A rental firm hires out six-axis collaborative robot arms to small workshops, by the week or the month. The arms load lathes and mills, stack pallets and work beside people without a fence. Each arm meets a new shop, new users and coolant mist many times a year. It is knocked in vans and doorways, so nothing on the outside may catch on clothing or be torn off. Repairs are done on the customer's floor by one technician.

The firm keeps its stands, grippers and control cabinets. The cabinet's one plug brings four separately switched 48 V lines and the data line. Grippers take 24 V and signals from a 12-pole M12 socket at the tool end. Untrained users teach the arm by leading it by hand.

| Need | Target or limit |
|---|---|
| Load | 15 kg, centre of mass within 100 mm of the tool face's centre |
| Reach | 1,300 mm from shoulder axis to wrist centre |
| Speeds, base to tool | 80, 80, 120, 120, 150, 150 °/s |
| Turning range | one turn each way at every axis, less only where the arm itself or the floor is in the way |
| Repeatability | 0.1 mm |
| Mass | at most 70 kg, the limit of the van's hoist |
| Stand | eight M10 on a 210 mm circle; foot at most 270 mm across, plug apart |
| Tool face | ISO 9409-1-50-4-M6 |
| Supply | 48 V DC, 40 A peak, 600 W typical |
| Surroundings | IP54, 5 to 40 °C |
| Power loss | full load held in any pose |
| Repair | a motor controller swapped with hand tools, arm still on its stand |
| Volume | 600 a year |
| Cost to make | at most €11,000 |

**Design reasoning**

**What the stretched arm asks of each axis**

The worst pose is the arm level and straight, with the tool pointing outward. The load's centre is then 1,300 + 170 + 100 = 1,570 mm from axis 2, which gives 15 × 9.81 × 1.57 = 231 N m. I estimate the moving bodies at 10.8, 8.4, 3.6 and 4.3 kg, with centres at 0.3, 0.78, 1.0 and 1.37 m. They add about 190 N m, so axis 2 must hold 420 N m. The same sum gives about 165 N m at axis 3 and 43 N m at axis 5. Axis 4 sees under 50 N m and axis 6 15 N m. Axis 1 carries no weight in its turning direction, but its bearing takes the 420 N m as a tilting moment.

**Three two-axis modules, not six joints**

Six separate joints would need six housings and six controllers. I put two drives at right angles into one casting, with one controller for both. Three modules, at shoulder, elbow and wrist, make the arm. This halves the housings and drive boards, which the cost limit favours.

One module size for all would be cheaper still, but it fails. A shoulder module at the elbow adds about 15.8 kg, or 121 N m, and takes axis 2 to 541 N m against 447 rated. Even an elbow module at the wrist adds 55 N m and passes the limit. So there are three sizes. The price is that axis 4 gets the same drive as axis 3 and is far stronger than it needs to be.

**Links that stand beside the joints**

A fork round each joint is stiff, but the next link soon strikes its root. I set both links to one side, so each joint can swing past its own link. Upper arm and forearm are 730 and 570 mm long. The offset twists the upper arm: 307 N beyond it, acting 163 mm from the beam's middle, makes 50 N m, and 93 N m with the tool turned sideways, away from the links. A closed box carries that easily. Near the elbow it is 108 × 62 with 6 mm walls, and bending there is 192 N m ÷ 52,300 mm³ = 3.7 MPa. Twist adds 93 N m ÷ 68,500 mm³ = 1.4 MPa, and the alloy bears about 60 in fatigue. Stiffness and casting set the walls, not strength.

**A drive without backlash, with a hole through it**

At full reach, 0.1 mm is 16 arc seconds. A planetary gear with one arc minute of play would lose 0.38 mm, so I use strain wave gears of 160:1 with frameless motors on hollow shafts.

| | Shoulder | Elbow | Wrist |
|---|---|---|---|
| Rated / peak, N m | 447 / 882 | 216 / 372 | 49 / 92 |
| Largest holding need, N m | 420 | 165 | 43 |
| Motor speed needed / available at 43 V, rpm | 2,133 / 2,150 | 3,200 / 3,200 | 4,000 / 4,000 |
| Brake × 160, N m | 800 | 400 | 128 |

The shoulder's rating is 4.3 × 160 × 0.65; the gears' average torque limits the other two. A crossed roller bearing carries each output alone. At 882 N m of tilt, the shoulder's sees 2 × 882 ÷ 0.114 = 15.5 kN, which its maker must confirm.

Screw friction carries the torque into the housing. At the shoulder, 12 M6 screws × 15 kN × 0.12 × 73 mm give 1,580 N m. The tightest joint is the wrist's flexspline: ten M4 × 6.5 kN × 0.12 × 13 mm give 101 N m against 92. The wrist's closing brake can ask for 128, so a diamond-coated shim of 0.1 mm lies under the flexspline's hub. With a friction of 0.3, which its maker must confirm, the same screws give 253 N m.

One encoder reads the output's absolute angle and one counts the motor's turns. Picked shims set their air gaps, which is cheaper than tight lengths on every ring.

**A full turn without a slip ring**

A hose outside would snag, and slip rings for six axes cost too much. Loose wires and twisted pairs run through the bores instead. A grommet holds them at each end of the tube, so the twist stays between the two. In the shoulder, a wire 4.75 mm off axis over 160 mm needs 29.8² ÷ (2 × 160) = 2.8 mm for a full turn, and it has 4 mm of slack. Elbow and wrist also need less than 3 mm.

Power wires are 6 mm² to the shoulder, 4 mm² to the elbow and 1 mm² to the wrist, with fuses of 30 and 10 A on the boards between. Both shoulder axes at peak torque and full speed would draw 2 × 882 × 1.4 = 2,470 W even without losses, above the supply's 1,920 W, so the controller must pace the moves. Brakes have their own rail, so the cabinet can drop them in whatever the boards do.

**Castings, turned rings and mouldings at 600 a year**

The module housings, links and base are sand-cast in A356 round cores, then machined and painted. A die's steel core couldn't leave the upper arm: the hollow behind the 124 mm opening is 156 mm wide. Milling the arm from an 885 × 190 × 110 block would start with 50 kg of aluminium. Aluminium also keeps the arm within the hoist's limit.

The two drives of a module are alike, so their rings run at 1,200 a year. They are turned from 6061, and the shafts, tubes and seal sleeves from steel. Caps and covers are moulded in PC-ABS: a €12,000 mould spread over five years adds €4 to each. Brackets, clamps and shims are laser-cut. Gear teeth and motor sizes are stock, but bores, windings, brakes and output bearings are made to order.

**Keeping mist out and heat moving**

An X-ring in each link's mouth runs on the drive's hard-anodised nose, squeezed by 11 to 14 %. Foam under caps and round covers goes from 3 to 2 mm, where solid feet or tubes stop the screws. Each drive board lies on a 0.5 mm silicone sheet and an aluminium plate, whose ears are screwed to the housing. The whole casting then sheds the heat, and no fan has to breathe mist.

**The two ends**

The foot is 236 mm across, just enough to surround the M10 bolts. At a peak of 882 N m the worst bolt sees 4 × 882 ÷ (8 × 0.21) = 2.1 kN. The tool end carries the standard face, the M12 socket, two buttons for hand guiding and a light ring that shows the arm's state. The socket gives 24 V at 0.9 A; the firm must say whether its grippers need more.

**Building it and opening it again**

Each drive is built and shimmed on the bench, then pushed into its housing from outside. The board goes in under the cap and the harness is threaded. The base, upper arm, elbow module, forearm, wrist module and tool end follow, each screwed from inside the link. A controller comes out after four cap screws, its plugs and four M3 screws, with every joint left closed.

**Check against the brief**

- Load: not shown yet. Axis 2 uses 420 of 447 N m on estimated masses, and a gear efficiency of 0.61 instead of 0.65 would use up the rest. Both must be measured, and a longer motor fitted if they fall short. Bearing ratings, stiffness, motor heat and the grip of the wrist flexspline's screws, which without their shim would have only a tenth in hand over the gear's peak and fall short of the brake's 128 N m, are to be tested.
- Reach: met, 730 + 570 = 1,300 mm.
- Speeds: only just reached by the winding at 43 V, and to be tested. Wound for 48 V, the shoulder motors would have 17 rpm in reserve and the others none, so speed would be lost in every sag. They are wound for 43 V instead, which takes 12 % more current. The arm's power wires, about 0.4, 1.4 and 1 m long, lose 0.1 + 0.5 + 0.4 = 1 V at 40, 30 and 10 A. With half a volt for fuses and plugs, the cabinet must hold 44.5 V at its plug, which is to be measured; if it sags lower, the winding must change.
- Turning range: met by the wiring's slack; its life under twist is to be tested. Axes 2 to 5 stop sooner in poses where links or floor interfere.
- Repeatability: to be tested.
- Mass: met by estimate, 60 of 70 kg.
- Stand: met; eight M10 on 210 mm, and the foot is 236 mm of 270.
- Tool face: met. On a plain, wider face, grippers could centre only in the 31.5 mm recess, so the flange has the standard's 63 mm step as well. It stands 6 mm high, and the housing's rim ends 1 mm behind its foot. The six M4 outside the step give 6 × 6.5 kN × 0.12 × 36 mm = 168 N m, above the brake's 128.
- Supply: 48 V met. The 40 A peak depends on pacing; 600 W is to be tested.
- IP54 and temperature: to be tested, with seal friction and wear. PC-ABS can crack in coolant, so caps and covers must be soaked in it under load, or change to PBT.
- Power loss: met by calculation; every brake exceeds its axis's need.
- Repair: met for the controller, by the eight screws and the plugs above. How one technician changes axis 2's drive, with 27 kg of arm to take off first, has to be worked out.
- Volume: the processes suit 600 a year, but the makers must confirm 3,600 castings and 3,600 drives.
- Cost: not costed; quotes must be added up against €11,000 before release. Shared drives, three controllers, sand castings and the absence of joint torque sensors serve it.
- Leading by hand: not shown. The hand is felt only through 160:1 gears, so its effort must be measured, and torque sensors added if it is too great.

Some weak spots remain. There are no hard stops, so software alone protects the wires from a second turn. The output encoder reads the same one turn on, so the turn count must outlast a power cut, or each axis needs a trailing stop. The brakes have no hand lever; freeing a person needs the cabinet's brake supply. Each arm therefore needs a battery box for its supply socket, which feeds logic and brakes and lifts one chosen brake while a key is held. The arm must be propped first, or it can drop on the person. Contact with people is sensed only from motor current and the two encoders, so its force has to be tested. Beside people, safety-rated limits on speed and force in the controller must keep it within ISO/TS 15066, at the cost of pace. Those tests set the limits, and no arm works beside people before it has them. The supply socket stands out past the foot, and can still catch or be knocked. The brief forbids that, so this need is missed. A smooth guard on the base must cover socket and plug, and open by hand to let the battery box in. Its size depends on the length of the firm's plug and the way its cable leaves. The socket's flat has no room for the guard's screws, so a fixing that stands a knock at that reach has to be worked out too. The M12 socket stands 6 mm out of the tool end, with the gripper's plug beyond it, and needs a guard as well. A joint's harness is threaded before its plugs are fitted, so replacing one is slow. The forearm's oval opening leaves an open section near its root, where twist must be measured.

The model that follows has neither these guards nor the battery box yet, and its release waits for them.

design.py (build123d, millimetres) builds the pieces and their assembly, and ends with product, the parts list, where each made piece names the folder of its shop programs. Its other words: bodies: what moves as one, the first standing still; joins: how the copies of a body hold; joints: a tree, each at 0 in the pose drawn; couples: gears, screws, belts and cables; cables: drawn only; order: each copy with the way it comes from, and how far; show: about six seconds of the product at work; stands: false if it is held, hung or bolted down; mounted: what a wall, door or bench holds; carries: the load of its use; yearly: how many are made in a year; spec: the ratings, loads, sizes and flows of such a product; drives: what moves each axis; tools: tool points with their payload; unit: two parts of one bought reducer or screw. Part 1 of 3:

FILE: design.py
import math
from functools import cache
from itertools import accumulate

from build123d import *


# Axes. The caps look toward -y, the links stand at +y, the forearm points along -x.
SHOULDER_HEIGHT = 262
UPPER_ARM = 730
FOREARM = 570
TOOL_LENGTH = 170
ELBOW_HEIGHT = SHOULDER_HEIGHT + UPPER_ARM

# Shop standards
EDGE = 0.3  # broken edges of turned pieces
LEAD_IN = 0.5  # mouths of seats in the castings
CAST_FILLET = 2.5
SLIP = 0.04  # play of a pilot, off the shaft
GEAR_PLAY = 0.02  # of the pilots that centre output bearing, gear and front rotor bearing on each other
PIN_FIT = 0.02  # a dowel's hole is so much under its size where it is pressed in, and over where it slides
SEAT_PLAY = 0.15  # of a drive in its housing
BOND = 0.05  # glue gap on a diameter
TIGHT = 0.01  # a bearing seat on a turning shaft, k5
SLEEVE_PRESS = 0.03  # of a seal sleeve on its shaft
CLOCK_PLAY = 0.2  # of the gear's dowel in the shoulder housing, where it stands far off the axis and must not fight the bore
DOWEL_RELIEF = 0.6  # where a dowel must not locate, its hole is so much wider or longer
SPIGOT, PILOT_DEPTH = 2.5, 2.8  # between the rings of a drive
LIP = 1  # shoulders beside the rotor's bearings
NOSE_WEB = 3  # of a rotor shaft, between its seal's bore and its circlip's groove
FLOAT = 1  # end play of the tube's bearing in the rotor
BRAKE_PILOT = 1.2  # depth of the recess that centres brake and encoder board on the casing
SPRING_HEIGHT = 1.5  # wave spring as fitted
SEAL_CORD, SEAL_ROOM, SEAL_DEPTH = 1.5, 2.4, 2.2  # O-rings, and their recess over the diameter that they sit on
NOSE_GAP, SEAL_LAND = 0.25, 1.5  # between a link's bore and its drive; from the link's mouth to the groove of its X-ring
LIP_GRIP = 0.2  # a free lip reaches so far into its track
NUT_PITCH, RUN_OUT = 0.5, 1  # the encoder rings' hubs are ring nuts
READER, HALL_CHIP, READ_GAP = 0.9, 1.2, 0.4  # heights of the two encoder chips, and the air over them
SHIM = 0.8  # under each encoder ring; picked from 0.3 to 1.3 in steps of 0.1, one sheet or two, to set that air
RUNNING_GAP = 0.5  # between a link's mouth and its drive's band
FRICTION_SHIM = 0.1  # under the hub of the wrist's flexspline, whose screws alone would slip under the closing brake
BOARD = 1.6
STANDOFF, STUD = 10, 6  # under each encoder board
CLAMP, CLAMP_ARM, CLAMP_RIM = 1.5, 7, 4  # the plate that holds the harness behind each drive: thickness, width of its arms and of its ring
GASKET, SQUEEZE = 1.0, 0.2  # under the floor plate
CAP_GASKET, GASKET_WIDTH, CAP_GAP = 3, 3.5, 2  # closed-cell foam under caps and round covers, squeezed by a third
GATE_ROOM = 0.6  # the foam stands so far back from an edge that carries a gate's vestige
SLIM_TUBE = 1  # the tube of a cap's short screw isn't cored out, and is so much slimmer than the others
LUG_ROOM = 1.5  # a drive board lies at least so far under that screw's lug, and is held aside by as much to pass it
COVER_FOOT = 7  # under each screw of a round cover
HEAT_SHEET, PAD_DEPTH, PAD_STOCK = 0.5, 14, 2.5  # between drive board and heat plate; the cast pads under the plate's ears
WASHER, WASHER_D = 0.5, {2.5: 5, 3: 6, 4: 8}  # ISO 7092 in nylon; they seal the screws that open to the inside
GUARD_WALL, GUARD_LIP, GUARD_LENGTH, GROMMET_LENGTH = 0.75, (1, 1), 6, 10  # bush and grommet in the mouths of each output tube
PITCH = {2.5: 0.45, 3: 0.5, 4: 0.7, 5: 0.8, 6: 1, 8: 1.25, 10: 1.5, 12: 1}  # M12 is the fine thread of sockets and buttons
CLEAR = {2.5: 2.9, 3: 3.4, 4: 4.5, 5: 5.5, 6: 6.6, 8: 9, 10: 11}
HEAD = {2.5: (4.5, 2), 3: (5.5, 2.5), 4: (7, 3), 5: (8.5, 4), 6: (10, 5), 8: (13, 6), 10: (16, 8)}  # ISO 4762: head, key


class Module:
    """The sizes of one two-axis module. Its two drives are alike.

    In a module, barrel A carries the cap and opens toward +y, barrel B opens toward -z.
    In a drive, z = 0 is the output face, and depths run from there into the housing.
    clock: length of the dowel that clocks a drive, and its reach into the housing. Seals: bore, outside, width.
    x_ring: the joint seal's AS568 number, bore and section. x_groove: diameter and width of its groove. recess_blends: at the rim and the floor of the cap's recess.
    spring: waves, free height, newtons. reader: the output's encoder chip, its pole width and the step between its two tracks. output_pairs: the pole pairs of its master track.
    laminate: the drive board's thickness. deck: its back, along the cap's axis. ear: from and to which radius, and how wide, the heat plate lies on the housing.
    bridge: x and y of a motor socket, and the pitch of its three rows of transistors. way_round: where the leads pass the board's edge.
    """

    def __init__(self, **sizes):
        vars(self).update(sizes)
        self.mouth_a, self.mouth_b = self.seam_a - self.band, self.seam_b - self.band
        self.output_a, self.output_b = self.seam_a + self.nose, self.seam_b + self.nose
        self.rim_d = self.body - SEAT_PLAY
        self.spline_rear = self.output_width + self.cup
        self.spline_front = self.spline_rear - self.spline_width
        self.casing_front = self.spline_rear + self.plate
        self.seat = self.casing_front + self.flange
        self.plate_front, self.plate_floor = self.spline_rear - SPIGOT, self.spline_rear + 0.5
        self.front_bearing = self.plate_floor + self.cam_seal[2] + LIP + SPRING_HEIGHT
        self.stack_front = self.casing_front + SPIGOT + 1 + self.winding
        self.stack_rear = self.stack_front + self.stack
        self.floor = self.stack_rear + self.winding + 1
        self.rear_bearing = self.floor + LIP
        self.casing_rear = self.rear_bearing + self.bearing[2]
        self.brake_rear = self.casing_rear + self.brake_width
        self.shaft_front, self.shaft_rear = self.spline_front - math.ceil(self.clip[2]) - NOSE_WEB - self.tube_seal[2], self.brake_rear + 4.5
        self.cam_rear = self.spline_rear - 0.3
        self.support_rear = self.shaft_rear - 0.5 - SHIM
        self.support_front = self.support_rear - self.tube_bearing[2]
        self.tube_rear = self.shaft_rear + 3.7
        self.board_front = self.brake_rear + STANDOFF
        self.board_rear = self.board_front + BOARD
        self.clamp_rear = self.board_rear + WASHER + CLAMP
        self.key_depths = (self.spline_front + 1 + self.key[1] / 2, self.casing_rear + 1 + self.key[1] / 2)


SHOULDER = Module(
    name="Shoulder", barrel=184, belly=208, band=14, seam_a=118, seam_b=180, wall=9, blend=11,
    rim_y=-52, rim_slant=30, cap_tilt=4, cap_face=107, cap_top=194, cap_round=3, cap_wall=3, recess=(128, 76, 7), recess_blends=(15, 15),
    cap_screw=4, cap_circle=182, notches=(56, 75, 101),  # height of the screw seats along the cap's axis: away from barrel B, at the sides, toward it
    short_inset=2,  # the short screw, toward barrel B, stands so far inside the circle that the gasket runs on outside it
    cover=(164, 17), cover_y=205, opening=124, cover_circle=146,
    nose=45, body=160, circle=146, screws=16, screw=6, mount_length=110, tie_length=90, boss=16, pilot=130, clock=(40, 10),  # drive
    output=114, output_width=28, outer_front=7, link_circle=92, link_screws=12, link_screw=8, link_length=25, web=10, dowel=6, dowel_length=16,
    gear=45, ratio=160, pitch_d=114.3, cup=52, spline_width=19, hub=(72, 8), hub_circle=54, hub_screws=8, hub_screw=10, hub_length=20,
    plate=5, flange=12.5, casing=124, stator=115, stack=25, winding=6.5, air=87, rotor=72, slots=24, lead_r=52, lead=3.5,
    bearing=(45, 58, 7), tube_bearing=(30, 37, 4), shaft_bore=33, abutment=(50, 53), key=(4, 10), clip=(1.75, 42.5, 1.85), tube_bore=25, tube_flange=(56, 9), tube_circle=44, tube_length=16,
    cam_seal=(50, 58, 4), tube_seal=(32, 42, 4), spring=(6, 2.3, 150), x_ring=("165", 164.77, 2.62), x_groove=(164.5, 3.2), reader=("iC-MU", 1.28, 3.6), output_pairs=64, output_ring=56, pole_pairs=80,
    brake=96, brake_width=15, brake_circle=87, small=4, brake_length=20, post_circle=72, encoder_board=82,
    drive_board=136, laminate=2, deck=58, heat_plate=6, ear=(84, 94, 30), ear_angle=-35, ear_screw=12, bridge=(52, 16, 12), board_holes=[(19, 22), (-19, 22), (46, -28), (-46, -28)], way_round=76,
    rated=447, peak=882, speed=80, motor_torque=4.3, motor_rpm=2150, motor_amps=28, brake_torque=5, brake_watts=14, plug=50)
ELBOW = Module(
    name="Elbow", barrel=116, belly=124, band=17, seam_a=96, seam_b=152, wall=6, blend=10,
    rim_y=-33, rim_slant=26, cap_tilt=-1, cap_face=69, cap_top=103, cap_round=7, cap_wall=2.5, recess=(80, 74, 3), recess_blends=(4, 1),
    cap_screw=3, cap_circle=102, notches=(55, 55, 64),
    short_inset=3.5,
    cover=(103, 17), cover_y=160, opening=76, cover_circle=86,
    nose=24, body=107, circle=99, screws=16, screw=4, mount_length=70, tie_length=60, boss=14, pilot=90, clock=(28, 8),  # drive
    output=78, output_width=19.5, outer_front=7, link_circle=62, link_screws=12, link_screw=5, link_length=16, web=7, dowel=4, dowel_length=10,
    gear=32, ratio=160, pitch_d=81.3, cup=38, spline_width=14, hub=(52, 5), hub_circle=39, hub_screws=8, hub_screw=8, hub_length=16,
    plate=3.5, flange=7, casing=90, stator=85, stack=23, winding=5.5, air=63, rotor=51, slots=18, lead_r=37, lead=2.9,
    bearing=(35, 44, 5), tube_bearing=(20, 27, 4), shaft_bore=23, abutment=(38.5, 41), key=(3, 10), clip=(1.5, 33, 1.6), tube_bore=16, tube_flange=(40, 6), tube_circle=30, tube_length=12,
    cam_seal=(40, 47, 4), tube_seal=(22, 28, 4), spring=(5, 2.2, 80), x_ring=("046", 107.67, 1.78), x_groove=(109.9, 2.4), reader=("iC-MU150", 1.5, 3.6), output_pairs=32, output_ring=34, pole_pairs=60,
    brake=66, brake_width=13, brake_circle=59, small=3, brake_length=16, post_circle=58, encoder_board=67,
    drive_board=90, laminate=BOARD, deck=39, heat_plate=5, ear=(42.5, 52, 20), ear_angle=-33, ear_screw=12, bridge=(31, 11, 12), board_holes=[(0, 20), (29, -19), (-29, -19)], way_round=48.5,
    rated=216, peak=372, speed=120, motor_torque=2.4, motor_rpm=3200, motor_amps=23.5, brake_torque=2.5, brake_watts=10, plug=30)
WRIST = Module(
    name="Wrist", barrel=87, belly=92, band=10, seam_a=70, seam_b=111, wall=4, blend=8,
    rim_y=-29, rim_slant=34, cap_tilt=2, cap_face=67, cap_top=76, cap_round=5, cap_wall=2.5, recess=(57, 51, 3), recess_blends=(4, 1),
    cap_screw=3, cap_circle=73, notches=(59, 53, 58),
    short_inset=2.5,
    cover=(84, 13), cover_y=117, opening=58, cover_circle=68,
    nose=24, body=79, circle=72, screws=12, screw=3, mount_length=60, tie_length=50, boss=9, pilot=64, clock=(24, 5.5),  # drive
    output=52, output_width=14.5, outer_front=4, link_circle=41, link_screws=8, link_screw=4, link_length=12, web=5, dowel=3, dowel_length=8,
    gear=20, ratio=160, pitch_d=50.8, cup=29, spline_width=7.5, hub=(34, 5), hub_circle=26, hub_screws=10, hub_screw=4, hub_length=10,
    plate=3.5, flange=7.5, casing=64, stator=60, stack=10, winding=4.5, air=43, rotor=33, slots=18, lead_r=28, lead=1.7,
    bearing=(25, 32, 4), tube_bearing=(15, 21, 4), shaft_bore=17.5, abutment=(28, 29.5), key=(2, 6), clip=(1.2, 23.9, 1.3), tube_bore=11.5, tube_flange=(30, 5), tube_circle=24, tube_length=10,
    cam_seal=(28, 35, 4), tube_seal=(17, 23, 3), spring=(4, 2.1, 60), x_ring=("042", 82.27, 1.78), x_groove=(81.9, 2.4), reader=("iC-MU", 1.28, 3.6), output_pairs=32, output_ring=29, pole_pairs=45,
    brake=50, brake_width=11, brake_circle=44, small=2.5, brake_length=12, post_circle=45, encoder_board=52,
    drive_board=61, laminate=BOARD, deck=36, heat_plate=4, ear=(30, 38.5, 13), ear_angle=-35, ear_screw=10, bridge=(22.5, 7, 8), board_holes=[(0, 11), (19.5, -13.5), (-19.5, -13.5)], way_round=35,
    rated=49, peak=92, speed=150, motor_torque=0.5, motor_rpm=4000, motor_amps=6.1, brake_torque=0.8, brake_watts=7, plug=15)
MODULES = (SHOULDER, ELBOW, WRIST)
POST_ANGLE, BRAKE_ANGLE, LEAD_ANGLE, BRAKE_LEAD, PLUG_ANGLE = 90, 30, 30, 8, 150  # round a drive
POLE_PAIR, MOTOR_TRACK = 2.4, 3  # length of a pair and width of the track on the motor ring

# Base
BASE_D, BASE_SKIRT = 236, 28
BASE_HEIGHT = SHOULDER_HEIGHT - SHOULDER.seam_b
BASE_WAIST = (104, 58)  # radius and height of a point of the bell
BASE_ROOM = 172
FOOT_CIRCLE, FOOT_BOLTS, FOOT_BOLT, FOOT_POCKET, FOOT_HEIGHT = 210, 8, 10, 21, 14
FOOT_DOWEL, FOOT_DOWEL_DEPTH = 8, 12
FLOOR_PLATE, FLOOR_PLATE_D, FLOOR_RECESS, FLOOR_CIRCLE, FLOOR_SCREWS = 2, 192, 5, 182, 8
SOCKET_FLAT, SOCKET_Z = 101, 28  # the flat that carries the supply socket
SOCKET_SEAT = 56  # width of that flat; it leaves a wall toward the bolt pocket on each side
SOCKET_WINDOW, SOCKET_SCREWS = (30, 24), (44, 22)
SOCKET_INSERT, WIRE_WAY = 7, (18, 41)  # depth of the insert; height and depth of the wiring room behind it
SOCKET_FLANGE, SOCKET_HOOD = (54, 34, 3), (34, 23, 38)

# Upper arm, from axis 2. Rows: height, half width, inner face, back.
ARM_CORNER, ARM_CROWN = 8, 3.5
ARM_WALL, BOSS_WALL = 6, 5
ARM_RIDGE = 0.6  # gives both broad faces their draft from the middle plane
ARM_ROWS = [(0, 90, 122, 201), (120, 81, 127, 206), (260, 73, 126, 201), (400, 65, 121, 191), (540, 58, 113, 180), (640, 54, 107, 169), (UPPER_ARM, 50, 101, 154)]
ARM_BELLIES = {SHOULDER: (190, 152), ELBOW: (114.5, 122)}  # diameter and place of a point on each boss

# Forearm, from axis 3. Rows: distance, near side, back, half height, fullness (2 is an ellipse).
FORE_WALL, FORE_BOSS_WALL = 5.5, 4.5
FORE_ROWS = [(ELBOW.seam_b, -58, 58, 58, 2), (175, -58, 62, 58.5, 2.1), (205, -58, 77, 59.5, 2.5), (245, -45, 98, 57, 3.3), (295, -5, 114, 49, 3.9),
             (365, 30, 121, 42, 4.4), (450, 44, 122, 37, 4.4), (520, 48, 118, 36, 4.2), (FOREARM, 50, 113, 36, 4)]
SWEEP_CENTRE, SWEEP_R, SWEEP_TURN, SWEEP_DRAFT = (-322, -49), 114, 87, 1.2  # the hollow face: an arc in plan, then straight to the wrist
OVAL, OVAL_ANGLE = (108, 104), 26  # the cover on that face
OVAL_WALL, OVAL_RECESS, OVAL_LEDGE, FOAM = 2.5, 4.7, 4.5, 3  # foam on the cast ledge takes up its scatter
OVAL_SCREWS = [(0, 41, 4), (0, -41, 4), (-45, 0, 2.5), (45, 0, 2.5)]  # across, up, thread

# Tool end, from the tool face, which is ISO 9409-1-50-4-M6
TOOL_CIRCLE, TOOL_THREAD, TOOL_CENTRE, TOOL_PIN, TOOL_RECESS = 50, 6, 31.5, 6, 6
TOOL_STEP = (63, 6)  # the face's outer centring, and how far it stands clear
TOOL_FLANGE, TOOL_PLAY, TOOL_PROUD, TOOL_ROOM = (82, 13), 0.08, 7, 56
TOOL_SCREW_CIRCLE, TOOL_SCREW, TOOL_SCREW_ANGLES, TOOL_SINK, TOOL_TAP = 72, 4, (0, 45, 135, 180, 225, 315), 10.2, 10  # outside the step, and clear of the three ports
TOOL_TOP = TOOL_LENGTH - WRIST.seam_b
TOOL_COLLAR, LIGHT_RING = 10, 6  # heights of the two rings between tool housing and joint
LIGHT_BORE, LIGHT_STRIP = 84, (4, 1.2)  # the strip's width and thickness
COLLAR_SEAT = (81.5, 4)  # diameter and depth of the bore that the collar's skirt is bonded in
BOSS_REACH, BOSS_WIDTH, BOSS_ROUND, BOSS_FOOT = 57, 48, 5, 9
PORT_Z, PORT_SET, PORT_THREAD, PORT_DEPTHS = 22, 25, 12, (30, 33, 33)  # M12 x 1: the tool socket, and a button on each flank
TOOL_BOARD, TOOL_BOARD_CIRCLE, TOOL_SPACER = 50, 43, 3
TOOL_HOLLOW, TOOL_MOAT, TOOL_POST = 38, 10, 4.5  # under the board, three arcs of that width leave three posts

# Harness brackets behind the link covers, plugs and cables
BRACKET, BRACKET_SPAN, BRACKET_BAR, BRACKET_POST = 1.5, 54, 8, 10
COUPLER, COUPLER_SET, TIE_SPOTS = (30, 26, 10), 18, (9, 26)
PAIR, SIGNAL_CABLE, EARTH_LEAD, BRAKE_CABLE, THIN_LEAD = 2, 2.5, 2.2, 1.6, 1  # a pair is two twisted cores of 0.25 mm2, without jacket or screen
POWER_WIRE = {50: 4.2, 30: 3.5, 15: 1.9}  # 6, 4 and 1 mm2 with 200 C insulation, by the amperes of their plugs
POWER_PLUGS = {50: (32, 13, 26, 10, 3.2), 30: (21, 9, 20, 6.5, 2.6), 15: (14, 6, 15, 4.2, 1.6)}  # socket with its plug in: length, width, height, pitch and hole of its three pins
BRAKE_END = 4  # a motor's socket is so much longer, for the brake's two pins
SMALL_PLUGS = {"Harness socket": (11, 6, 15), "Tool bus socket": (11, 6, 7.5), "Encoder socket": (10, 4.5, 5), "Service socket": (8, 4.5, 6), "Signal socket": (22, 4.5, 5)}
FEEDS = {"axis 1": 50, "axis 2": 30, "axis 3": 30, "axis 4": 15, "axis 5": 15, "axis 6": None}  # the power wires through each joint; the tool end has none
FUSES = {SHOULDER: 30, ELBOW: 10}  # amperes that each drive board hands on

UP = (Align.CENTER, Align.CENTER, Align.MIN)
DOWN = (Align.CENTER, Align.CENTER, Align.MAX)


def polar(r, angle):
    return r * math.cos(math.radians(angle)), r * math.sin(math.radians(angle))


def ring_of(circle, count, start=0):
    return [polar(circle / 2, start + 360 * k / count) for k in range(count)]


def broken(corners, edge=EDGE):
    """A lathe profile (diameter, z) as (radius, z), with every square outside corner chamfered."""
    points = [Vector(d / 2, z) for d, z in corners]
    sense = sum(a.cross(b).Z for a, b in zip(points, points[1:] + points[:1]))
    out = []
    for before, here, after in zip(points[-1:] + points, points, points[1:] + points[:1]):
        a, b = here - before, after - here
        if a.normalized().cross(b.normalized()).Z * math.copysign(1, sense) > 0.99 and min(a.length, b.length) > 2.2 * edge and here.X > 0:
            out += [here - a.normalized() * edge, here + b.normalized() * edge]
        else:
            out.append(here)
    return [(p.X, p.Y) for p in out]


def turned(corners, edge=EDGE, rounds=()):
    """The solid that a lathe profile sweeps about z; rounds: the corners that take a casting's fillet."""
    with BuildPart() as piece:
        with BuildSketch(Plane.XZ) as profile:
            with BuildLine():
                Polyline(broken(corners, edge) if edge else [(d / 2, z) for d, z in corners], close=True)
            make_face()
            if rounds:
                fillet([profile.vertices().sort_by_distance((corners[k][0] / 2, corners[k][1]))[0] for k in rounds], CAST_FILLET)
        revolve(profile.sketch, axis=Axis.Z)
    return piece.part


def sleeve(bore, outside, z0, z1, edge=0):
    return turned([(bore, z0), (outside, z0), (outside, z1), (bore, z1)], edge)


def pins(spots, d, z0, z1):
    """Upright rounds from z0 to z1: bosses, or the room of holes."""
    return [Solid.make_cylinder(d / 2, abs(z1 - z0), Plane((x, y, min(z0, z1)))) for x, y in spots]


def lug(spot, wide, reach, z0, z1, taper=0):
    """A round at spot, drawn out by reach away from the z axis."""
    with BuildPart() as block:
        with BuildSketch(Plane.XY.offset(z0)) as outline:
            with Locations(Location(spot, math.degrees(math.atan2(spot[1], spot[0]))) * Pos(reach / 2, 0)):
                SlotCenterToCenter(reach, wide)
        extrude(outline.sketch, amount=z1 - z0, taper=taper)
    return block.part


def tap_depth(d, length):
    """How deep a blind hole is drilled for a thread of that length."""
    return length + 3 * PITCH[d]


def tapped(spots, d, z, length):
    """The room of blind tapped holes that start at z; a negative length runs downward."""
    way, core = math.copysign(1, length), d - PITCH[d]
    deep = tap_depth(d, abs(length))
    hole = turned([(0, 0), (d, 0), (d, length), (core, length), (core, way * deep), (0, way * (deep + 0.3 * core))], 0)
    return [Pos(x, y, z) * hole for x, y in spots]


def threads(spots, d, z0, z1, male=False, pitch=None):
    return [{"male": male, "d": d, "pitch": pitch or PITCH[d], "from": [x, y, z0], "to": [x, y, z1]} for x, y in spots]


def dowel_seats(spots, d, z0, z1, play=PIN_FIT):
    """The room of holes that a dowel slides into at z0, with their lead-in."""
    way, d = math.copysign(1, z1 - z0), d + play
    hole = turned([(0, z0), (d + 2 * LEAD_IN, z0), (d, z0 + way * LEAD_IN), (d, z1), (0, z1)], 0)
    return [Pos(x, y) * hole for x, y in spots]


def placed(where, shapes):
    return [where * s for s in shapes]


# ---------------------------------------------------------------- where things sit in a module and a drive

def drive_a(m):
    return Plane((0, m.output_a, 0), x_dir=(-1, 0, 0), z_dir=(0, 1, 0)).location


def drive_b(m):
    return Plane((0, 0, -m.output_b), x_dir=(1, 0, 0), z_dir=(0, 0, -1)).location


def cap_frame(m):
    """The cap's own axes: z runs out through its face, y points away from barrel B."""
    return Location((0, 0, 0), (90 - m.cap_tilt, 0, 0))


def rim_plane(m, lift=0):
    """The slanted face between housing and cap; its normal points at the cap."""
    return Plane((0, m.rim_y, 0), x_dir=(1, 0, 0), z_dir=(0, *polar(1, 180 - m.rim_slant))).offset(lift)


def rim_in_cap(m, lift=0):
    return Plane(cap_frame(m).inverse() * rim_plane(m, lift).location)


def rim_height(m, y, lift=0):
    """Where the rim lies along the cap's axis."""
    rim = rim_in_cap(m, lift)
    return rim.origin.Z - (y - rim.origin.Y) * rim.z_dir.Y / rim.z_dir.Z


def cap_radius(m, z):
    """The cap's flank: one degree of draft, and a crown that closes in toward the face."""
    crown = (m.belly - m.cap_top) / 2 - m.cap_face / 57
    return m.belly / 2 - z / 57 - crown * (z / m.cap_face) ** 2


def slimmer(spot):
    """By how much the tube at this place is slimmer."""
    return SLIM_TUBE if spot[1] < -abs(spot[0]) else 0


def spot_face(m, spot):
    return 2 * m.cap_screw + 4 - slimmer(spot)


def cap_screws(m):
    """For each screw: its place, its seat in the cap, the spot face in the housing, its length."""
    out = []
    for (x, y), seat, inset in zip(ring_of(m.cap_circle, 4, 90), (*m.notches, m.notches[1]), (0, 0, m.short_inset, 0)):
        y += inset
        spot = math.floor(rim_height(m, y + spot_face(m, (x, y)) / 2 - 0.5)) - 0.5
        length = next(n for n in (10, 12, 16, 20, 25, 30, 35, 40, 45, 50, 55, 60, 65, 70) if n >= seat - spot + 1.5 * m.cap_screw)
        out.append(((x, y), seat, spot, length))
    return out


def body_holes(m):
    return ring_of(m.circle, m.screws, 180 / m.screws)


def tie_holes(m):
    """Every fourth screw holds the drive together; the others hold it in the housing."""
    return body_holes(m)[::4]


def mount_holes(m):
    return [p for k, p in enumerate(body_holes(m)) if k % 4]


def clock_hole(m):
    """The pilots centre a drive's rings, and this one dowel clocks them and the housing. It backs up the screws, whose friction carries the circular spline's torque."""
    return [(m.circle / 2, 0)]


def link_holes(m):
    return ring_of(m.link_circle, m.link_screws, 180 / m.link_screws)


def dowel_hole(m):
    return [(m.link_circle / 2, 0)]


def hub_holes(m):
    return ring_of(m.hub_circle, m.hub_screws, 180 / m.hub_screws)


def tube_holes(m):
    return ring_of(m.tube_circle, 4)


def brake_holes(m):
    return ring_of(m.brake_circle, 3, BRAKE_ANGLE)


def post_holes(m):
    return ring_of(m.post_circle, 3, POST_ANGLE)


def lead_holes(m):
    return [polar(m.lead_r, LEAD_ANGLE + k * math.degrees((m.lead + 2) / m.lead_r)) for k in (-1, 0, 1)]


def deck_frame(m):
    """The drive board's own axes: z = 0 is its back, and z runs toward drive A."""
    return cap_frame(m) * Pos(0, 0, m.deck) * Rot(0, 180, 0)


def ear_frames(m):
    """x runs out along each ear of the heat plate; the same in the cap's axes and the board's."""
    return [Rot(0, 0, angle) for angle in (m.ear_angle, 180 - m.ear_angle)]


def ear_holes(m):
    inner, outer, wide = m.ear
    return [tuple((ear * Pos(outer - 4, side * wide / 4)).position)[:2] for ear in ear_frames(m) for side in (-1, 1)]


def cover_holes(m):
    return ring_of(m.cover_circle, 4, 45)


def bracket_holes(m, angle):
    """Between the link's screws, on the side where the harness leaves."""
    half = 60 if m is ELBOW else 30
    return [polar(BRACKET_SPAN / 2 / math.sin(math.radians(half)), angle + side * half) for side in (-1, 1)]


# ---------------------------------------------------------------- module housings

def barrel_a(m, y):
    """Radius and lift of barrel A, which swells from its mouth to the cap."""
    swell = 0.5 + 0.5 * math.cos(math.pi * min(max(y, 0) / m.mouth_a, 1))
    r = m.barrel / 2 + (cap_radius(m, max(-y, 0)) - m.barrel / 2) * swell
    return r, -y * math.tan(math.radians(m.cap_tilt)) * swell


def beyond_skin(m, x, y, z):
    """About how far a point lies outside the two barrels and the blend between them."""
    r, (radius, lift) = m.barrel / 2, barrel_a(m, y)
    a = math.hypot(x, z - lift) - radius
    b = math.hypot(x, y, max(z + r / 3, 0)) - r
    nose, up = polar(1, 180 - m.rim_slant)
    past_rim = (y - m.rim_y) * nose + z * up
    ease = lambda t: (t := min(max(t, 0), 1)) * t * (3 - 2 * t)
    blend = m.blend ** 2 * math.tanh(-past_rim / m.blend / 1.5) * math.tanh((m.mouth_a - y) / m.blend / 1.3) * ease((z / r + 1.75) / 0.85) * ease(-z / r * 1.1) ** 2
    skin = (a + b - math.sqrt(max((a - b) ** 2 + 4 * blend, 0))) / 2
    end = past_rim - r / 3  # closes the corner that the rim cuts off
    return max(skin, end) + max(r / 4 - abs(skin - end), 0) ** 2 / r


def onto_skin(m, p):
    for _ in range(6):
        off = beyond_skin(m, *p)
        nudged = lambda k, step: beyond_skin(m, *(v + step * (i == k) for i, v in enumerate(p)))
        slope = [(nudged(k, 0.01) - nudged(k, -0.01)) / 0.02 for k in range(3)]
        p = [v - off * s / max(sum(s * s for s in slope), 0.25) for v, s in zip(p, slope)]
    return p


def spaced(points, count):
    """Points at even steps along a polyline."""
    run = [0, *accumulate(math.dist(a, b) for a, b in zip(points, points[1:]))]
    out = []
    for k in range(count):
        s = run[-1] * k / (count - 1)
        i = max(i for i in range(len(points) - 1) if run[i] <= s)
        out.append([a + (b - a) * (s - run[i]) / (run[i + 1] - run[i]) for a, b in zip(points[i], points[i + 1])])
    return out


def even(rows, count):
    """Rows at even steps, on smooth curves through the given ones that never overshoot them."""
    rates = [[(v - u) / (b[0] - a[0]) for u, v in zip(a, b)] for a, b in zip(rows, rows[1:])]
    slopes = [rates[0], *([2 * p * q / (p + q) if p * q > 0 else 0 for p, q in zip(a, b)] for a, b in zip(rates, rates[1:])), rates[-1]]
    out = []
    for n in range(count):
        x = rows[0][0] + (rows[-1][0] - rows[0][0]) * n / (count - 1)
        k = max(k for k in range(len(rates)) if rows[k][0] <= x)
        h = rows[k + 1][0] - rows[k][0]
        t = (x - rows[k][0]) / h
        out.append([(1 + 2 * t) * (1 - t) ** 2 * a + t * (1 - t) ** 2 * h * p + t * t * (3 - 2 * t) * b + t * t * (t - 1) * h * q for a, b, p, q in zip(rows[k], rows[k + 1], slopes[k], slopes[k + 1])])
    return out


def half_hoop(points, across):
    """Half a section; it leaves the parting plane, and comes back to it, along across."""
    points = [Vector(*p) for p in points]
    ends = [Vector(across) * (points[1] - points[0]).length, Vector(across) * -(points[-1] - points[-2]).length]
    return Edge.make_spline(points, ends, parameters=list(range(len(points))), scale=False)


def mirrored_loft(halves, parting):
    """The solid that half sections and their mirror images enclose, with flat ends."""
    side = Shell.make_loft([Wire([h]) for h in halves]).face()
    ends = [Face(Wire([h, h.mirror(parting)])) for h in (halves[0], halves[-1])]
    return Solid(Shell([side, side.mirror(parting), *ends])).fix()


@cache
def module_skin(m):
    """One loft from the mouth of barrel A round the corner to the mouth of barrel B."""
    seams = []
    for c, s in ring_of(m.barrel, 32)[:17]:
        a, b = [s, m.mouth_a, -c], [s, c, -m.mouth_b]
        seam = spaced([a, [s, c, -c], b], 29)
        for _ in range(6):
            middles = [[(u + 2 * v + w) / 4 for u, v, w in zip(*three)] for three in zip(seam, seam[1:], seam[2:])]
            seam = [a, *(onto_skin(m, p) for p in spaced([a, *middles, b], 29)[1:-1]), b]
        seams.append(seam)
    return mirrored_loft([half_hoop(points, (1, 0, 0)) for points in zip(*seams)], Plane.YZ)


def module_outside(m, stock=0):
    return module_skin(m).split(rim_plane(m, stock), Keep.BOTTOM)


def cap_lugs(m, past=0):
    """Lugs inside the rim for the cap's screws, in the cap's axes."""
    reach, under = (m.belly - m.cap_circle) / 2, 6 * PITCH[m.cap_screw] + 3
    foot = lambda spot, tip: max(tip - under, m.deck + LUG_ROOM) if slimmer(spot) else tip - under
    return [lug(spot, 2 * (m.cap_screw - slimmer(spot)) + 3, reach, foot(spot, seat - length), m.cap_face + past) for spot, seat, face, length in cap_screws(m)]


def heat_pads(m):
    """Cast pads inside the rim that take the heat plate, in the cap's axes"""
    inner, outer, wide = m.ear
    with BuildPart() as pads:
        with BuildSketch(Plane.XY.offset(m.deck + HEAT_SHEET + PAD_STOCK)):
            with Locations([ear * Pos(inner, 0) for ear in ear_frames(m)]):
                RectangleRounded(m.belly / 2 - inner + 5, wide + 1, CAST_FILLET, align=(Align.MIN, Align.CENTER))
        extrude(amount=-PAD_DEPTH - PAD_STOCK)
    return pads.part.solids()


def pad_faces(m, shrink=0):
    """What is milled off the pads."""
    inner, outer, wide = m.ear
    with BuildSketch() as faces:
        with Locations([ear * Pos(outer + 0.5 - shrink, 0) for ear in ear_frames(m)]):
            RectangleRounded(outer - inner + 1.5 - 2 * shrink, wide + 3 - 2 * shrink, 4 - shrink, align=(Align.MAX, Align.CENTER))
    return faces.sketch


@cache
def module_room(m):
    """The cored chamber between the two drives' seats."""
    back_a, back_b = m.output_a - m.seat - m.boss, m.output_b - m.seat - m.boss
    depths = [-back_a - 10, -back_a / 2, 0, m.cap_face / 2, m.cap_face + 20]
    chamber = turned([(0, depths[0]), *((2 * (barrel_a(m, -z)[0] - m.wall), z) for z in depths), (0, depths[-1])], 0)
    chamber = (cap_frame(m) * chamber).split(Plane.XZ.offset(-back_a), Keep.TOP)
    chamber = chamber.fillet(CAST_FILLET, chamber.faces().sort_by(Axis.Y)[-1].edges()).cut(*placed(cap_frame(m), cap_lugs(m, 30) + heat_pads(m)))
    leg = turned([(0, -back_b), (m.barrel - 2 * m.wall - 1, -back_b), (m.barrel - 2 * m.wall - 1, -m.barrel / 8), (0, -m.barrel / 8)], 0, [1])
    short_of_b = math.floor(m.output_b - m.casing_rear - BRAKE_PILOT - 1)  # the wall round seat A stays clear of drive B's casing
    seat_a = Solid.make_cylinder(min(m.body / 2 + m.wall, short_of_b), m.barrel, Plane((0, back_a, 0), z_dir=(0, 1, 0)))
    return chamber.fuse(leg.cut(seat_a, *placed(cap_frame(m), cap_lugs(m, 30) + heat_pads(m))))


def housing_seat(m):
    """The bore that takes a drive: seal recess, seat, shoulder and way for the motor"""
    mouth = -m.nose - m.band
    return [(0, mouth), (m.body + SEAL_ROOM + 2 * LEAD_IN, mouth), (m.body + SEAL_ROOM, mouth - LEAD_IN), (m.body + SEAL_ROOM, mouth - SEAL_DEPTH),
            (m.body + 2 * LEAD_IN, mouth - SEAL_DEPTH), (m.body, mouth - SEAL_DEPTH - LEAD_IN), (m.body, -m.seat), (m.casing + 1, -m.seat), (m.casing + 1, -m.seat - m.boss - 1), (0, -m.seat - m.boss - 1)]


def module_housing(m):
    with BuildPart() as housing:
        add(module_outside(m))
        add(module_room(m), mode=Mode.SUBTRACT)
        for drive in (drive_a(m), drive_b(m)):
            add(drive * turned([(0, 0), (housing_seat(m)[1][0], 0), *housing_seat(m)[1:]], 0), mode=Mode.SUBTRACT)
            add(placed(drive, pins(mount_holes(m), m.screw, -m.seat, -m.seat - m.boss - 1)), mode=Mode.SUBTRACT)
            add(placed(drive, dowel_seats(clock_hole(m), m.dowel, -m.seat, -m.seat - m.boss - 1, CLOCK_PLAY if m is SHOULDER else PIN_FIT)), mode=Mode.SUBTRACT)
        for spot, seat, face, length in cap_screws(m):
            add(placed(cap_frame(m), pins([spot], spot_face(m, spot), face, m.cap_face) + tapped([spot], m.cap_screw, face, seat - length - face - 2 * PITCH[m.cap_screw])), mode=Mode.SUBTRACT)
        with BuildSketch(Plane(cap_frame(m)).offset(m.deck + HEAT_SHEET)):
            add(pad_faces(m))
        extrude(amount=m.cap_face - m.deck, mode=Mode.SUBTRACT)
        add(placed(cap_frame(m), tapped(ear_holes(m), 3, m.deck + HEAT_SHEET, m.heat_plate - m.ear_screw - 1)), mode=Mode.SUBTRACT)
    return housing.part


# ---------------------------------------------------------------- caps and covers

@cache
def cap_body(m, wall=0):
    """The cap's outer body, or with a wall the room inside it; both run on past the rim."""
    low, top = rim_height(m, m.belly / 2) - 8 - wall, m.cap_face - wall
    wide, floor, deep = m.recess
    slope = wall * math.tan(math.atan2(deep, (wide - floor) / 2) / 2)
    with BuildPart() as body:
        with BuildSketch(Plane.XZ) as profile:
            with BuildLine():
                ThreePointArc([(cap_radius(m, z) - wall, z) for z in (0, top / 2, top)])
                Polyline((cap_radius(m, top) - wall, top), (wide / 2 + slope, top), (floor / 2 + slope, top - deep), (0, top - deep), (0, low), (m.belly / 2 - wall - low / 57, low), (m.belly / 2 - wall, 0))
            make_face()
            fillet(profile.vertices().group_by(Axis.Y)[-1].sort_by(Axis.X)[-1], max(m.cap_round - wall, 0.6 * wall))
            fillet(profile.vertices().sort_by_distance((wide / 2 + slope, top))[0], m.recess_blends[0] - wall)
            fillet(profile.vertices().sort_by_distance((floor / 2 + slope, top - deep))[0], m.recess_blends[1] + wall)
        revolve(profile.sketch, axis=Axis.Z)
    return body.part


def drafted(spot, d, z0, z1, draft=0.6):
    """A round that has diameter d at z0 and widens toward z1."""
    return Pos(*spot) * turned([(0, z0), (d, z0), (d + 2 * abs(z1 - z0) * math.tan(math.radians(draft)), z1), (0, z1)], 0)


def cap_notches(m):
    """Notches for the screw heads, open to the flank."""
    return [lug(spot, WASHER_D[m.cap_screw] + 0.3, max(cap_radius(m, seat) - math.hypot(*spot), 1), seat, m.cap_face + 1, -1) for spot, seat, face, length in cap_screws(m)]


def cap_columns(m):
    """Inside the cap: the wall round each notch. The short screw's reaches the rim, and leaves no slit beside its tube."""
    wide, reach = WASHER_D[m.cap_screw] + 0.3 + 1.6 * m.cap_wall, (m.belly - m.cap_circle) / 2
    return [lug(spot, wide, reach, seat - m.cap_wall - slimmer(spot), m.cap_face, -1) for spot, seat, face, length in cap_screws(m)]


def cap_tubes(m):
    """They stand on the housing's lugs, so that the screws squeeze the gasket no further."""
    return [drafted(spot, 2 * m.cap_screw + 1.6 - slimmer(spot), face, seat - 0.5) & cap_body(m) for spot, seat, face, length in cap_screws(m)]


def cap_bores(m):
    """The long tubes are cored out up to a floor under the screw's head."""
    cored = [drafted(spot, CLEAR[m.cap_screw] + 1.1, seat - m.cap_wall, face - 1, 0.5) for spot, seat, face, length in cap_screws(m) if seat - face > 20]
    return cored + [drafted(spot, CLEAR[m.cap_screw], seat + 0.5, face - 1 if seat - face <= 20 else seat - m.cap_wall - 0.5, 0.5) for spot, seat, face, length in cap_screws(m)]


def cap_room(m):
    """The cap's inside; the columns meet face and flank in a round of half the wall"""
    hollow, columns = cap_body(m, m.cap_wall), cap_columns(m)
    room = hollow.cut(*columns)
    return room.solid().fillet(m.cap_wall / 2, new_edges(hollow, *columns, combined=room))


def module_cap(m):
    with BuildPart() as cap:
        add(cap_body(m))
        add(cap_room(m), mode=Mode.SUBTRACT)
        split(bisect_by=rim_in_cap(m, CAP_GAP), keep=Keep.TOP)
        add(cap_tubes(m))
        add(cap_notches(m) + cap_bores(m), mode=Mode.SUBTRACT)
    return cap.part


def cover_dome(m, wall=0):
    across, high = m.cover
    with BuildPart() as dome:
        with BuildSketch(Plane.XZ) as profile:
            with BuildLine():
                edge = (across / 2 - wall - 0.12 * (0.8 * high - wall), 0.8 * high - wall)
                land = (across / 2 - wall - 0.03, 1.5)  # where the gate is cut off
                Polyline((0, high - wall), (0, 0), (across / 2 - wall, 0), land, edge)
                TangentArc((0, high - wall), edge, tangent=(1, 0))
            make_face()
            fillet(profile.vertices().sort_by(Axis.X)[-3], 0.4 * high - wall)
        revolve(profile.sketch, axis=Axis.Z)
    return dome.part


def link_cover(m):
    """A shallow dome with four screw wells. Their feet stand on the link, so that the screws squeeze the foam no further. Its back is"""
    with BuildPart() as cover:
        add(cover_dome(m))
        add(cover_dome(m, m.cap_wall).cut(*(lug(p, 10.5, m.cap_wall, -1, m.cover[1], -1) for p in cover_holes(m))), mode=Mode.SUBTRACT)
        add([drafted(p, COVER_FOOT, -CAP_GAP, 0, 1) for p in cover_holes(m)])
        add([drafted(p, 6.5, m.cap_wall, m.cover[1], 1) for p in cover_holes(m)] + [drafted(p, CLEAR[3], m.cap_wall, -CAP_GAP) for p in cover_holes(m)], mode=Mode.SUBTRACT)
    return cover.part


# ---------------------------------------------------------------- links

def link_bore(m):
    return m.body + 2 * NOSE_GAP


def seal_groove(m, mouth, way):
    """The groove of a joint's X-ring, as a part of a bore's profile that runs that way from its mouth"""
    (d, wide), near = m.x_groove, mouth + way * SEAL_LAND
    return [(link_bore(m), near), (d, near), (d, near + way * wide), (link_bore(m), near + way * wide)]


def link_seat(m):
    """The bore of a link that goes over a drive's nose, with the groove of its seal and its pilot"""
    face, bore = -m.nose, link_bore(m)
    return [(0, face), (bore + 2 * LEAD_IN, face), (bore, face + LEAD_IN), *seal_groove(m, face, 1),
            (bore, 0), (m.tube_flange[0] + 2 * LEAD_IN, 0), (m.tube_flange[0], LEAD_IN), (m.tube_flange[0], m.web + 0.5), (0, m.web + 0.5)]


def link_cuts(m, bracket=None):
    """All that is machined at the end of a link, in the drive's axes."""
    seat = link_seat(m)
    cuts = [turned([(0, -m.nose - 1), (seat[1][0], -m.nose - 1), *seat[1:]], 0), *pins(link_holes(m), CLEAR[m.link_screw], 0, m.web + 0.5), *dowel_seats(dowel_hole(m), m.dowel, 0, m.web + 0.5)]
    return cuts + (pins(bracket_holes(m, bracket), 3, 0, m.web + 0.5) if bracket is not None else [])


def back_of(m):
    """From the output face to the face that carries the round cover."""
    return m.cover_y - m.output_a


def link_boss(m, belly):
    """The round end of a link, in the drive's axes."""
    with BuildPart() as boss:
        with BuildSketch(Plane.XZ) as profile:
            with BuildLine():
                rim = (m.cover[0] / 2 + 1, back_of(m))
                ThreePointArc((m.barrel / 2, -m.nose), (belly[0] / 2, belly[1] - m.output_a), rim)
                Polyline(rim, (0, back_of(m)), (0, -m.nose), (m.barrel / 2, -m.nose))
            make_face()
        revolve(profile.sketch, axis=Axis.Z)
    return boss.part


def boss_room(m, wall):
    """The chamber behind the web and its opening under the cover."""
    ledge, wide = back_of(m) - 7, m.cover[0] + 2 - 2 * wall
    return turned([(0, m.web), (wide, m.web), (wide, ledge), (m.opening, ledge), (m.opening, back_of(m) + 4), (0, back_of(m) + 4)], 0, [1, 2])


def boss_keep(m, wall):
    """Metal that the beam's hollow leaves: round the nose, and the ledge under the cover."""
    return [Solid.make_cylinder(m.body / 2 + RUNNING_GAP + wall, m.nose + m.web + 5, Plane((0, 0, -m.nose - 5))), Solid.make_cylinder(m.cover[0] / 2, 20, Plane((0, 0, back_of(m) - 7)))]


def cover_seat(m):
    """The spot face that takes a round cover, and its threads."""
    return pins([(0, 0)], m.cover[0] + 4, back_of(m), back_of(m) + 10) + pins(cover_holes(m), 3, back_of(m) - 7.5, back_of(m) + 1)


def arm_section(z, half, inner, back, wall):
    """The beam across: a nearly flat inner face, crowned flanks and back, round corners."""
    half, inner, back = half - wall, inner + wall, back - wall
    near, far = half - ARM_CROWN / 3, half - ARM_CROWN * 1.2
    with BuildSketch(Plane.XY.offset(z)) as section:
        with BuildLine():
            ThreePointArc((0, inner - ARM_RIDGE), (near / 2, inner + 0.5), (near, inner + 2))
            ThreePointArc((near, inner + 2), (half, inner + 0.35 * (back - inner)), (far, back - ARM_CROWN))
            ThreePointArc((far, back - ARM_CROWN), (far / 2, back - ARM_CROWN / 4), (0, back + ARM_RIDGE))
            mirror(about=Plane.YZ)
        make_face()
        fillet(section.vertices().filter_by(lambda v: abs(v.X) > 1), ARM_CORNER - wall / 2)
    return section.sketch.face().outer_wire()


ARM_ENDS = {SHOULDER: drive_a(SHOULDER), ELBOW: Pos(0, 0, UPPER_ARM) * Rot(0, 90, 0) * drive_a(ELBOW)}
ARM_BRACKETS = {SHOULDER: 90, ELBOW: 180}


@cache
def upper_arm_outside():
    return Solid.make_loft([arm_section(*row, 0) for row in even(ARM_ROWS, 9)]).fuse(*(end * link_boss(m, ARM_BELLIES[m]) for m, end in ARM_ENDS.items()))


@cache
def upper_arm_room():
    beam = Solid.make_loft([arm_section(*row, ARM_WALL) for row in even(ARM_ROWS, 9)]).split(Plane.XY.offset(SHOULDER.barrel / 4), Keep.TOP)
    beam = beam.cut(*(end * s for m, end in ARM_ENDS.items() for s in boss_keep(m, BOSS_WALL)))
    return beam.fuse(*(end * boss_room(m, BOSS_WALL) for m, end in ARM_ENDS.items()))


def make_upper_arm():
    with BuildPart() as arm:
        add(upper_arm_outside())
        add(upper_arm_room(), mode=Mode.SUBTRACT)
        for m, end in ARM_ENDS.items():
            add(placed(end, link_cuts(m, ARM_BRACKETS[m]) + cover_seat(m)), mode=Mode.SUBTRACT)
    return arm.part


def fore_section(x, near, back, half, full, wall):
    bend = lambda v: math.copysign(abs(v) ** (2 / full), v)
    return half_hoop([(-x, (near + back) / 2 + ((back - near) / 2 - wall) * bend(c), (half - wall) * bend(s)) for c, s in ((round(c, 9), round(s, 9)) for c, s in ring_of(2, 28)[:15])], (0, 0, 1))


@cache
def sweep(depth=0):
    """What the forearm's hollow face cuts away, that much deeper. It has draft from the middle plane."""
    def plan(z):
        r = SWEEP_R + depth + abs(z) * math.tan(math.radians(SWEEP_DRAFT))
        start, middle, end = (Vector(*SWEEP_CENTRE, z) + Vector(*polar(r, a)) for a in (-20, 30, SWEEP_TURN))
        far = end + Vector(*polar(FOREARM / 2, SWEEP_TURN + 90))
        return Wire([Edge.make_three_point_arc(start, middle, end), *Wire.make_polygon([end, far, Vector(far.X, start.Y, z), start], close=False).edges()])
    return Solid.make_loft([plan(z) for z in (-70, 0, 70)], ruled=True)


FORE_ROOT = Location((0, 0, 0), (0, 90, 0)) * drive_b(ELBOW)
FORE_END = Pos(-FOREARM, 0, 0) * drive_a(WRIST)
FORE_BRACKET = 270
OVAL_PLANE = Plane(Vector(*SWEEP_CENTRE) + Vector(*polar(SWEEP_R, OVAL_ANGLE)), x_dir=polar(1, OVAL_ANGLE - 90), z_dir=polar(-1, OVAL_ANGLE))  # z looks out of the cover


def oval(shrink=0, z0=-14, z1=30):
    with BuildPart() as prism:
        with BuildSketch(OVAL_PLANE.offset(z0)) as outline:
            Ellipse(OVAL[0] / 2 - shrink, OVAL[1] / 2 - shrink)
        extrude(outline.sketch, amount=z1 - z0)
    return prism.part


def oval_screws():
    """For each screw of the oval cover: its place, the flat that it is drawn down on, its thread."""
    return [((x, y), math.floor(SWEEP_R - math.sqrt(SWEEP_R ** 2 - max(abs(x) - d - 1, 0) ** 2)) - OVAL_WALL - WASHER - d, d) for x, y, d in OVAL_SCREWS]


@cache
def forearm_outside():
    beam = mirrored_loft([fore_section(*row, 0) for row in even(FORE_ROWS, 18)], Plane.XY).cut(sweep())
    return beam.fuse(FORE_END * link_boss(WRIST, (WRIST.barrel + 2, WRIST.output_a - 5)))


@cache
def forearm_room():
    beam = mirrored_loft([fore_section(*row, FORE_WALL) for row in even(FORE_ROWS, 18)], Plane.XY).cut(sweep(FORE_WALL))
    ledge = oval(-8, -16) & sweep(OVAL_RECESS + 3.8)
    beam = beam.split(Plane(FORE_ROOT).offset(ELBOW.web), Keep.TOP).cut(ledge, *placed(FORE_END, boss_keep(WRIST, FORE_BOSS_WALL)))
    lugs = [(OVAL_PLANE.location * lug(p, 2 * d + 4, 4, flat - 2.5 * d, 30)).cut(oval(OVAL_LEDGE, flat, 31)) for p, flat, d in oval_screws()]
    room = beam.fuse(oval(OVAL_LEDGE, -12)).cut(*lugs)
    return room.fuse(oval() & sweep(OVAL_RECESS), FORE_END * boss_room(WRIST, FORE_BOSS_WALL))

def make_forearm():
    with BuildPart() as arm:
        add(forearm_outside())
        add(forearm_room(), mode=Mode.SUBTRACT)
        add(placed(FORE_ROOT, link_cuts(ELBOW, FORE_BRACKET)) + placed(FORE_END, link_cuts(WRIST) + cover_seat(WRIST)), mode=Mode.SUBTRACT)
        for spot, flat, d in oval_screws():
            add(placed(OVAL_PLANE.location, pins([spot], d, flat - 2.5 * d - 0.5, flat + 0.5)), mode=Mode.SUBTRACT)
    return arm.part


def make_oval_cover():
    """In its own axes: z looks out of the face."""
    home = OVAL_PLANE.location.inverse()
    with BuildPart() as cover:
        add(home * (oval(0.8) & sweep(OVAL_WALL)))
        add([drafted(p, WASHER_D[d] + 2, flat, 16, 1) for p, flat, d in oval_screws()])
        add(home * sweep(), mode=Mode.SUBTRACT)
        for spot, flat, d in oval_screws():
            add([drafted(spot, WASHER_D[d] + 0.3, flat + 2, 20, 1), *pins([spot], CLEAR[d], flat, flat + 2)], mode=Mode.SUBTRACT)
    return cover.part


# ---------------------------------------------------------------- base

BASE_DRIVE = Pos(0, 0, SHOULDER_HEIGHT) * drive_b(SHOULDER)
BASE_WEB = SHOULDER_HEIGHT - SHOULDER.output_b - SHOULDER.web
BASE_EARTH = [polar(62, 150)]
SOCKET_PLANE = Plane((-SOCKET_FLAT, 0, SOCKET_Z), x_dir=(0, -1, 0), z_dir=(-1, 0, 0))


def foot_holes():
    return ring_of(FOOT_CIRCLE, FOOT_BOLTS, 180 / FOOT_BOLTS)


def foot_dowels():
    return ring_of(FOOT_CIRCLE + 4, 2, 90)


def floor_holes():
    return ring_of(FLOOR_CIRCLE, FLOOR_SCREWS, 180 / FLOOR_SCREWS)


def socket_holes():
    return [(x * SOCKET_SCREWS[0] / 2, y * SOCKET_SCREWS[1] / 2) for x in (-1, 1) for y in (-1, 1)]


def base_outside():
    with BuildPart() as bell:
        with BuildSketch(Plane.XZ) as profile:
            with BuildLine():
                skirt, neck = (BASE_D / 2 - 0.6, BASE_SKIRT), (SHOULDER.barrel / 2, BASE_HEIGHT)
                Polyline(neck, (0, BASE_HEIGHT), (0, 0), (BASE_D / 2, 0), skirt)
                ThreePointArc(skirt, BASE_WAIST, neck)
            make_face()
        revolve(profile.sketch, axis=Axis.Z)
    return bell.part


def make_base():
    with BuildPart() as base:
        add(base_outside())
        add(turned([(0, 0), (FLOOR_PLATE_D + 1, 0), (FLOOR_PLATE_D + 1, FLOOR_RECESS), (BASE_ROOM, FLOOR_RECESS), (BASE_ROOM - 1, BASE_WEB), (0, BASE_WEB)], 0, [4]), mode=Mode.SUBTRACT)
        add(placed(BASE_DRIVE, link_cuts(SHOULDER) + pins(BASE_EARTH, 3, 0, SHOULDER.web)), mode=Mode.SUBTRACT)
        with BuildSketch(Plane.XY.offset(FOOT_HEIGHT)):
            with PolarLocations(FOOT_CIRCLE / 2 + FOOT_POCKET, FOOT_BOLTS, 180 / FOOT_BOLTS):
                SlotCenterToCenter(2 * FOOT_POCKET, FOOT_POCKET)
        extrude(amount=BASE_HEIGHT, mode=Mode.SUBTRACT)
        add(pins(foot_holes(), CLEAR[FOOT_BOLT], 0, FOOT_HEIGHT), mode=Mode.SUBTRACT)
        add(pins(foot_dowels(), FOOT_DOWEL, 0, FOOT_DOWEL_DEPTH) + tapped(floor_holes(), 3, FLOOR_RECESS, 8), mode=Mode.SUBTRACT)
        with BuildSketch(SOCKET_PLANE):
            with Locations((0, -SOCKET_Z / 2)):
                RectangleRounded(SOCKET_SEAT, SOCKET_FLANGE[1] + SOCKET_Z + 4, 6)
        extrude(amount=BASE_D / 2 - SOCKET_FLAT, mode=Mode.SUBTRACT)
        with BuildSketch(SOCKET_PLANE):
            RectangleRounded(*SOCKET_WINDOW, 6)
        extrude(amount=-(SOCKET_FLAT - BASE_ROOM / 2 + 2), mode=Mode.SUBTRACT)
        with BuildSketch(SOCKET_PLANE):
            with Locations((0, (WIRE_WAY[0] - SOCKET_WINDOW[1]) / 2)):
                RectangleRounded(SOCKET_WINDOW[0], WIRE_WAY[0], 6)
        extrude(amount=-WIRE_WAY[1], mode=Mode.SUBTRACT)
        add(placed(SOCKET_PLANE.location, tapped(socket_holes(), 3, 0, -8)), mode=Mode.SUBTRACT)
    return base.part


# ---------------------------------------------------------------- tool end

TOOL_DRIVE = Pos(0, 0, TOOL_LENGTH) * drive_b(WRIST)
TOOL_WEB = TOOL_LENGTH - WRIST.output_b - WRIST.web
FLANK_ANGLE = math.degrees(math.atan2(BOSS_REACH, BOSS_WIDTH / 2) - math.acos(WRIST.barrel / 2 / math.hypot(BOSS_REACH, BOSS_WIDTH / 2)))
TOOL_PORTS = [Plane((0, BOSS_REACH, PORT_Z), x_dir=(-1, 0, 0), z_dir=(0, 1, 0)),
              *(Plane(Vector(*polar(WRIST.barrel / 2, a), PORT_Z) + Vector(*polar(PORT_SET, a + turn)), z_dir=polar(1, a)) for a, turn in ((FLANK_ANGLE, 90), (180 - FLANK_ANGLE, -90)))]


def tool_screws():
    return [polar(TOOL_SCREW_CIRCLE / 2, angle) for angle in TOOL_SCREW_ANGLES]


def tool_outline():
    """A round with the boss drawn out of it on two tangents."""
    x, y = polar(WRIST.barrel / 2, FLANK_ANGLE)
    with BuildSketch() as outline:
        with BuildLine():
            Polyline((x, y), (BOSS_WIDTH / 2, BOSS_REACH), (-BOSS_WIDTH / 2, BOSS_REACH), (-x, y))
            ThreePointArc((-x, y), (0, -WRIST.barrel / 2), (x, y))
        make_face()
        fillet(outline.vertices().group_by(Axis.Y)[-1], BOSS_ROUND)
    return outline.sketch


def tool_faces():
    return ring_of(TOOL_CIRCLE, 4, 45)


def tool_board_holes():
    return ring_of(TOOL_BOARD_CIRCLE, 3, 90)


def tool_moats(shrink=0):
    """The three arcs between the posts of the tool board."""
    half = 60 - math.degrees((TOOL_MOAT + TOOL_POST) / TOOL_BOARD_CIRCLE)
    with BuildSketch() as moats:
        for middle in (30, 150, 270):
            with BuildLine(mode=Mode.PRIVATE):
                arc = CenterArc((0, 0), TOOL_BOARD_CIRCLE / 2, middle - half, 2 * half)
            SlotArc(arc, TOOL_MOAT - 2 * shrink)
    return moats.sketch


TOOL_DOWEL = [(0, -TOOL_SCREW_CIRCLE / 2)]
TOOL_RIM = TOOL_TOP - TOOL_COLLAR - LIGHT_RING
COLLAR_SKIRT = COLLAR_SEAT[0] - BOND
LIGHT_WAY = 5
LIGHT_LEAD = [(0, (LIGHT_BORE - LIGHT_WAY) / 2)]  # opens under the strip, between the collar's skirt and the light ring


def make_tool_housing():
    seat, deep = COLLAR_SEAT
    with BuildPart() as housing:
        with BuildSketch(Plane.XY.offset(TOOL_PROUD)):
            add(tool_outline())
        extrude(amount=TOOL_RIM - TOOL_PROUD)
        add(sleeve(WRIST.barrel + 0.2, 3 * BOSS_REACH, 0, BOSS_FOOT), mode=Mode.SUBTRACT)
        add(turned([(0, TOOL_RIM), (seat + 2 * LEAD_IN, TOOL_RIM), (seat, TOOL_RIM - LEAD_IN), (seat, TOOL_RIM - deep), (0, TOOL_RIM - deep)], 0), mode=Mode.SUBTRACT)
        add(placed(TOOL_DRIVE, link_cuts(WRIST)), mode=Mode.SUBTRACT)
        add(turned([(0, 0), (TOOL_FLANGE[0] + 2 * (TOOL_PROUD + LEAD_IN), 0), (TOOL_FLANGE[0], TOOL_PROUD + LEAD_IN), TOOL_FLANGE, (TOOL_ROOM + SEAL_ROOM + 2 * LEAD_IN, TOOL_FLANGE[1]),
                    (TOOL_ROOM + SEAL_ROOM, TOOL_FLANGE[1] + LEAD_IN), (TOOL_ROOM + SEAL_ROOM, TOOL_FLANGE[1] + SEAL_DEPTH), (TOOL_ROOM, TOOL_FLANGE[1] + SEAL_DEPTH), (TOOL_ROOM, TOOL_WEB), (0, TOOL_WEB)], 0), mode=Mode.SUBTRACT)
        add(tapped(tool_screws(), TOOL_SCREW, TOOL_FLANGE[1], TOOL_TAP) + dowel_seats(TOOL_DOWEL, 4, TOOL_FLANGE[1], TOOL_FLANGE[1] + 7), mode=Mode.SUBTRACT)
        for port, deep in zip(TOOL_PORTS, PORT_DEPTHS):
            core = PORT_THREAD - PITCH[PORT_THREAD]
            add(port.location * turned([(0, 0), (PORT_THREAD, 0), (PORT_THREAD, -11), (core, -11), (core, -deep), (0, -deep - 0.3 * core)], 0), mode=Mode.SUBTRACT)
        add(pins(LIGHT_LEAD, LIGHT_WAY, PORT_Z, TOOL_RIM), mode=Mode.SUBTRACT)
    return housing.part


def tool_flange_profile():
    """Its O-ring sits on the spigot, inside the screws, so that their heads bear on metal."""
    d, high, spigot = TOOL_FLANGE[0] - TOOL_PLAY, TOOL_FLANGE[1], TOOL_ROOM - SEAT_PLAY
    return [(0, TOOL_RECESS), (TOOL_CENTRE, TOOL_RECESS), (TOOL_CENTRE, 0), (TOOL_STEP[0], 0), TOOL_STEP, (d, TOOL_STEP[1]), (d, high), (spigot, high), (spigot, high + TOOL_SPACER), (TOOL_HOLLOW, high + TOOL_SPACER), (TOOL_HOLLOW, high), (0, high)]


def make_tool_flange():
    with BuildPart() as flange:
        add(turned(tool_flange_profile()))
        with BuildSketch(Plane.XY.offset(TOOL_FLANGE[1])):
            add(tool_moats())
        extrude(amount=TOOL_SPACER, mode=Mode.SUBTRACT)
        add(tapped(tool_faces(), TOOL_THREAD, 0, 7) + pins([(TOOL_CIRCLE / 2, 0)], TOOL_PIN, 0, 7), mode=Mode.SUBTRACT)  # ISO 9409-1-50-4-M6
        add(pins(tool_screws(), CLEAR[TOOL_SCREW], 0, TOOL_FLANGE[1]) + pins(tool_screws(), HEAD[TOOL_SCREW][0] + 0.5, 0, TOOL_SINK), mode=Mode.SUBTRACT)
        add(pins(TOOL_DOWEL, 4 - PIN_FIT, 0, TOOL_FLANGE[1]) + tapped(tool_board_holes(), 2.5, TOOL_FLANGE[1] + TOOL_SPACER, -5.5), mode=Mode.SUBTRACT)
    return flange.part
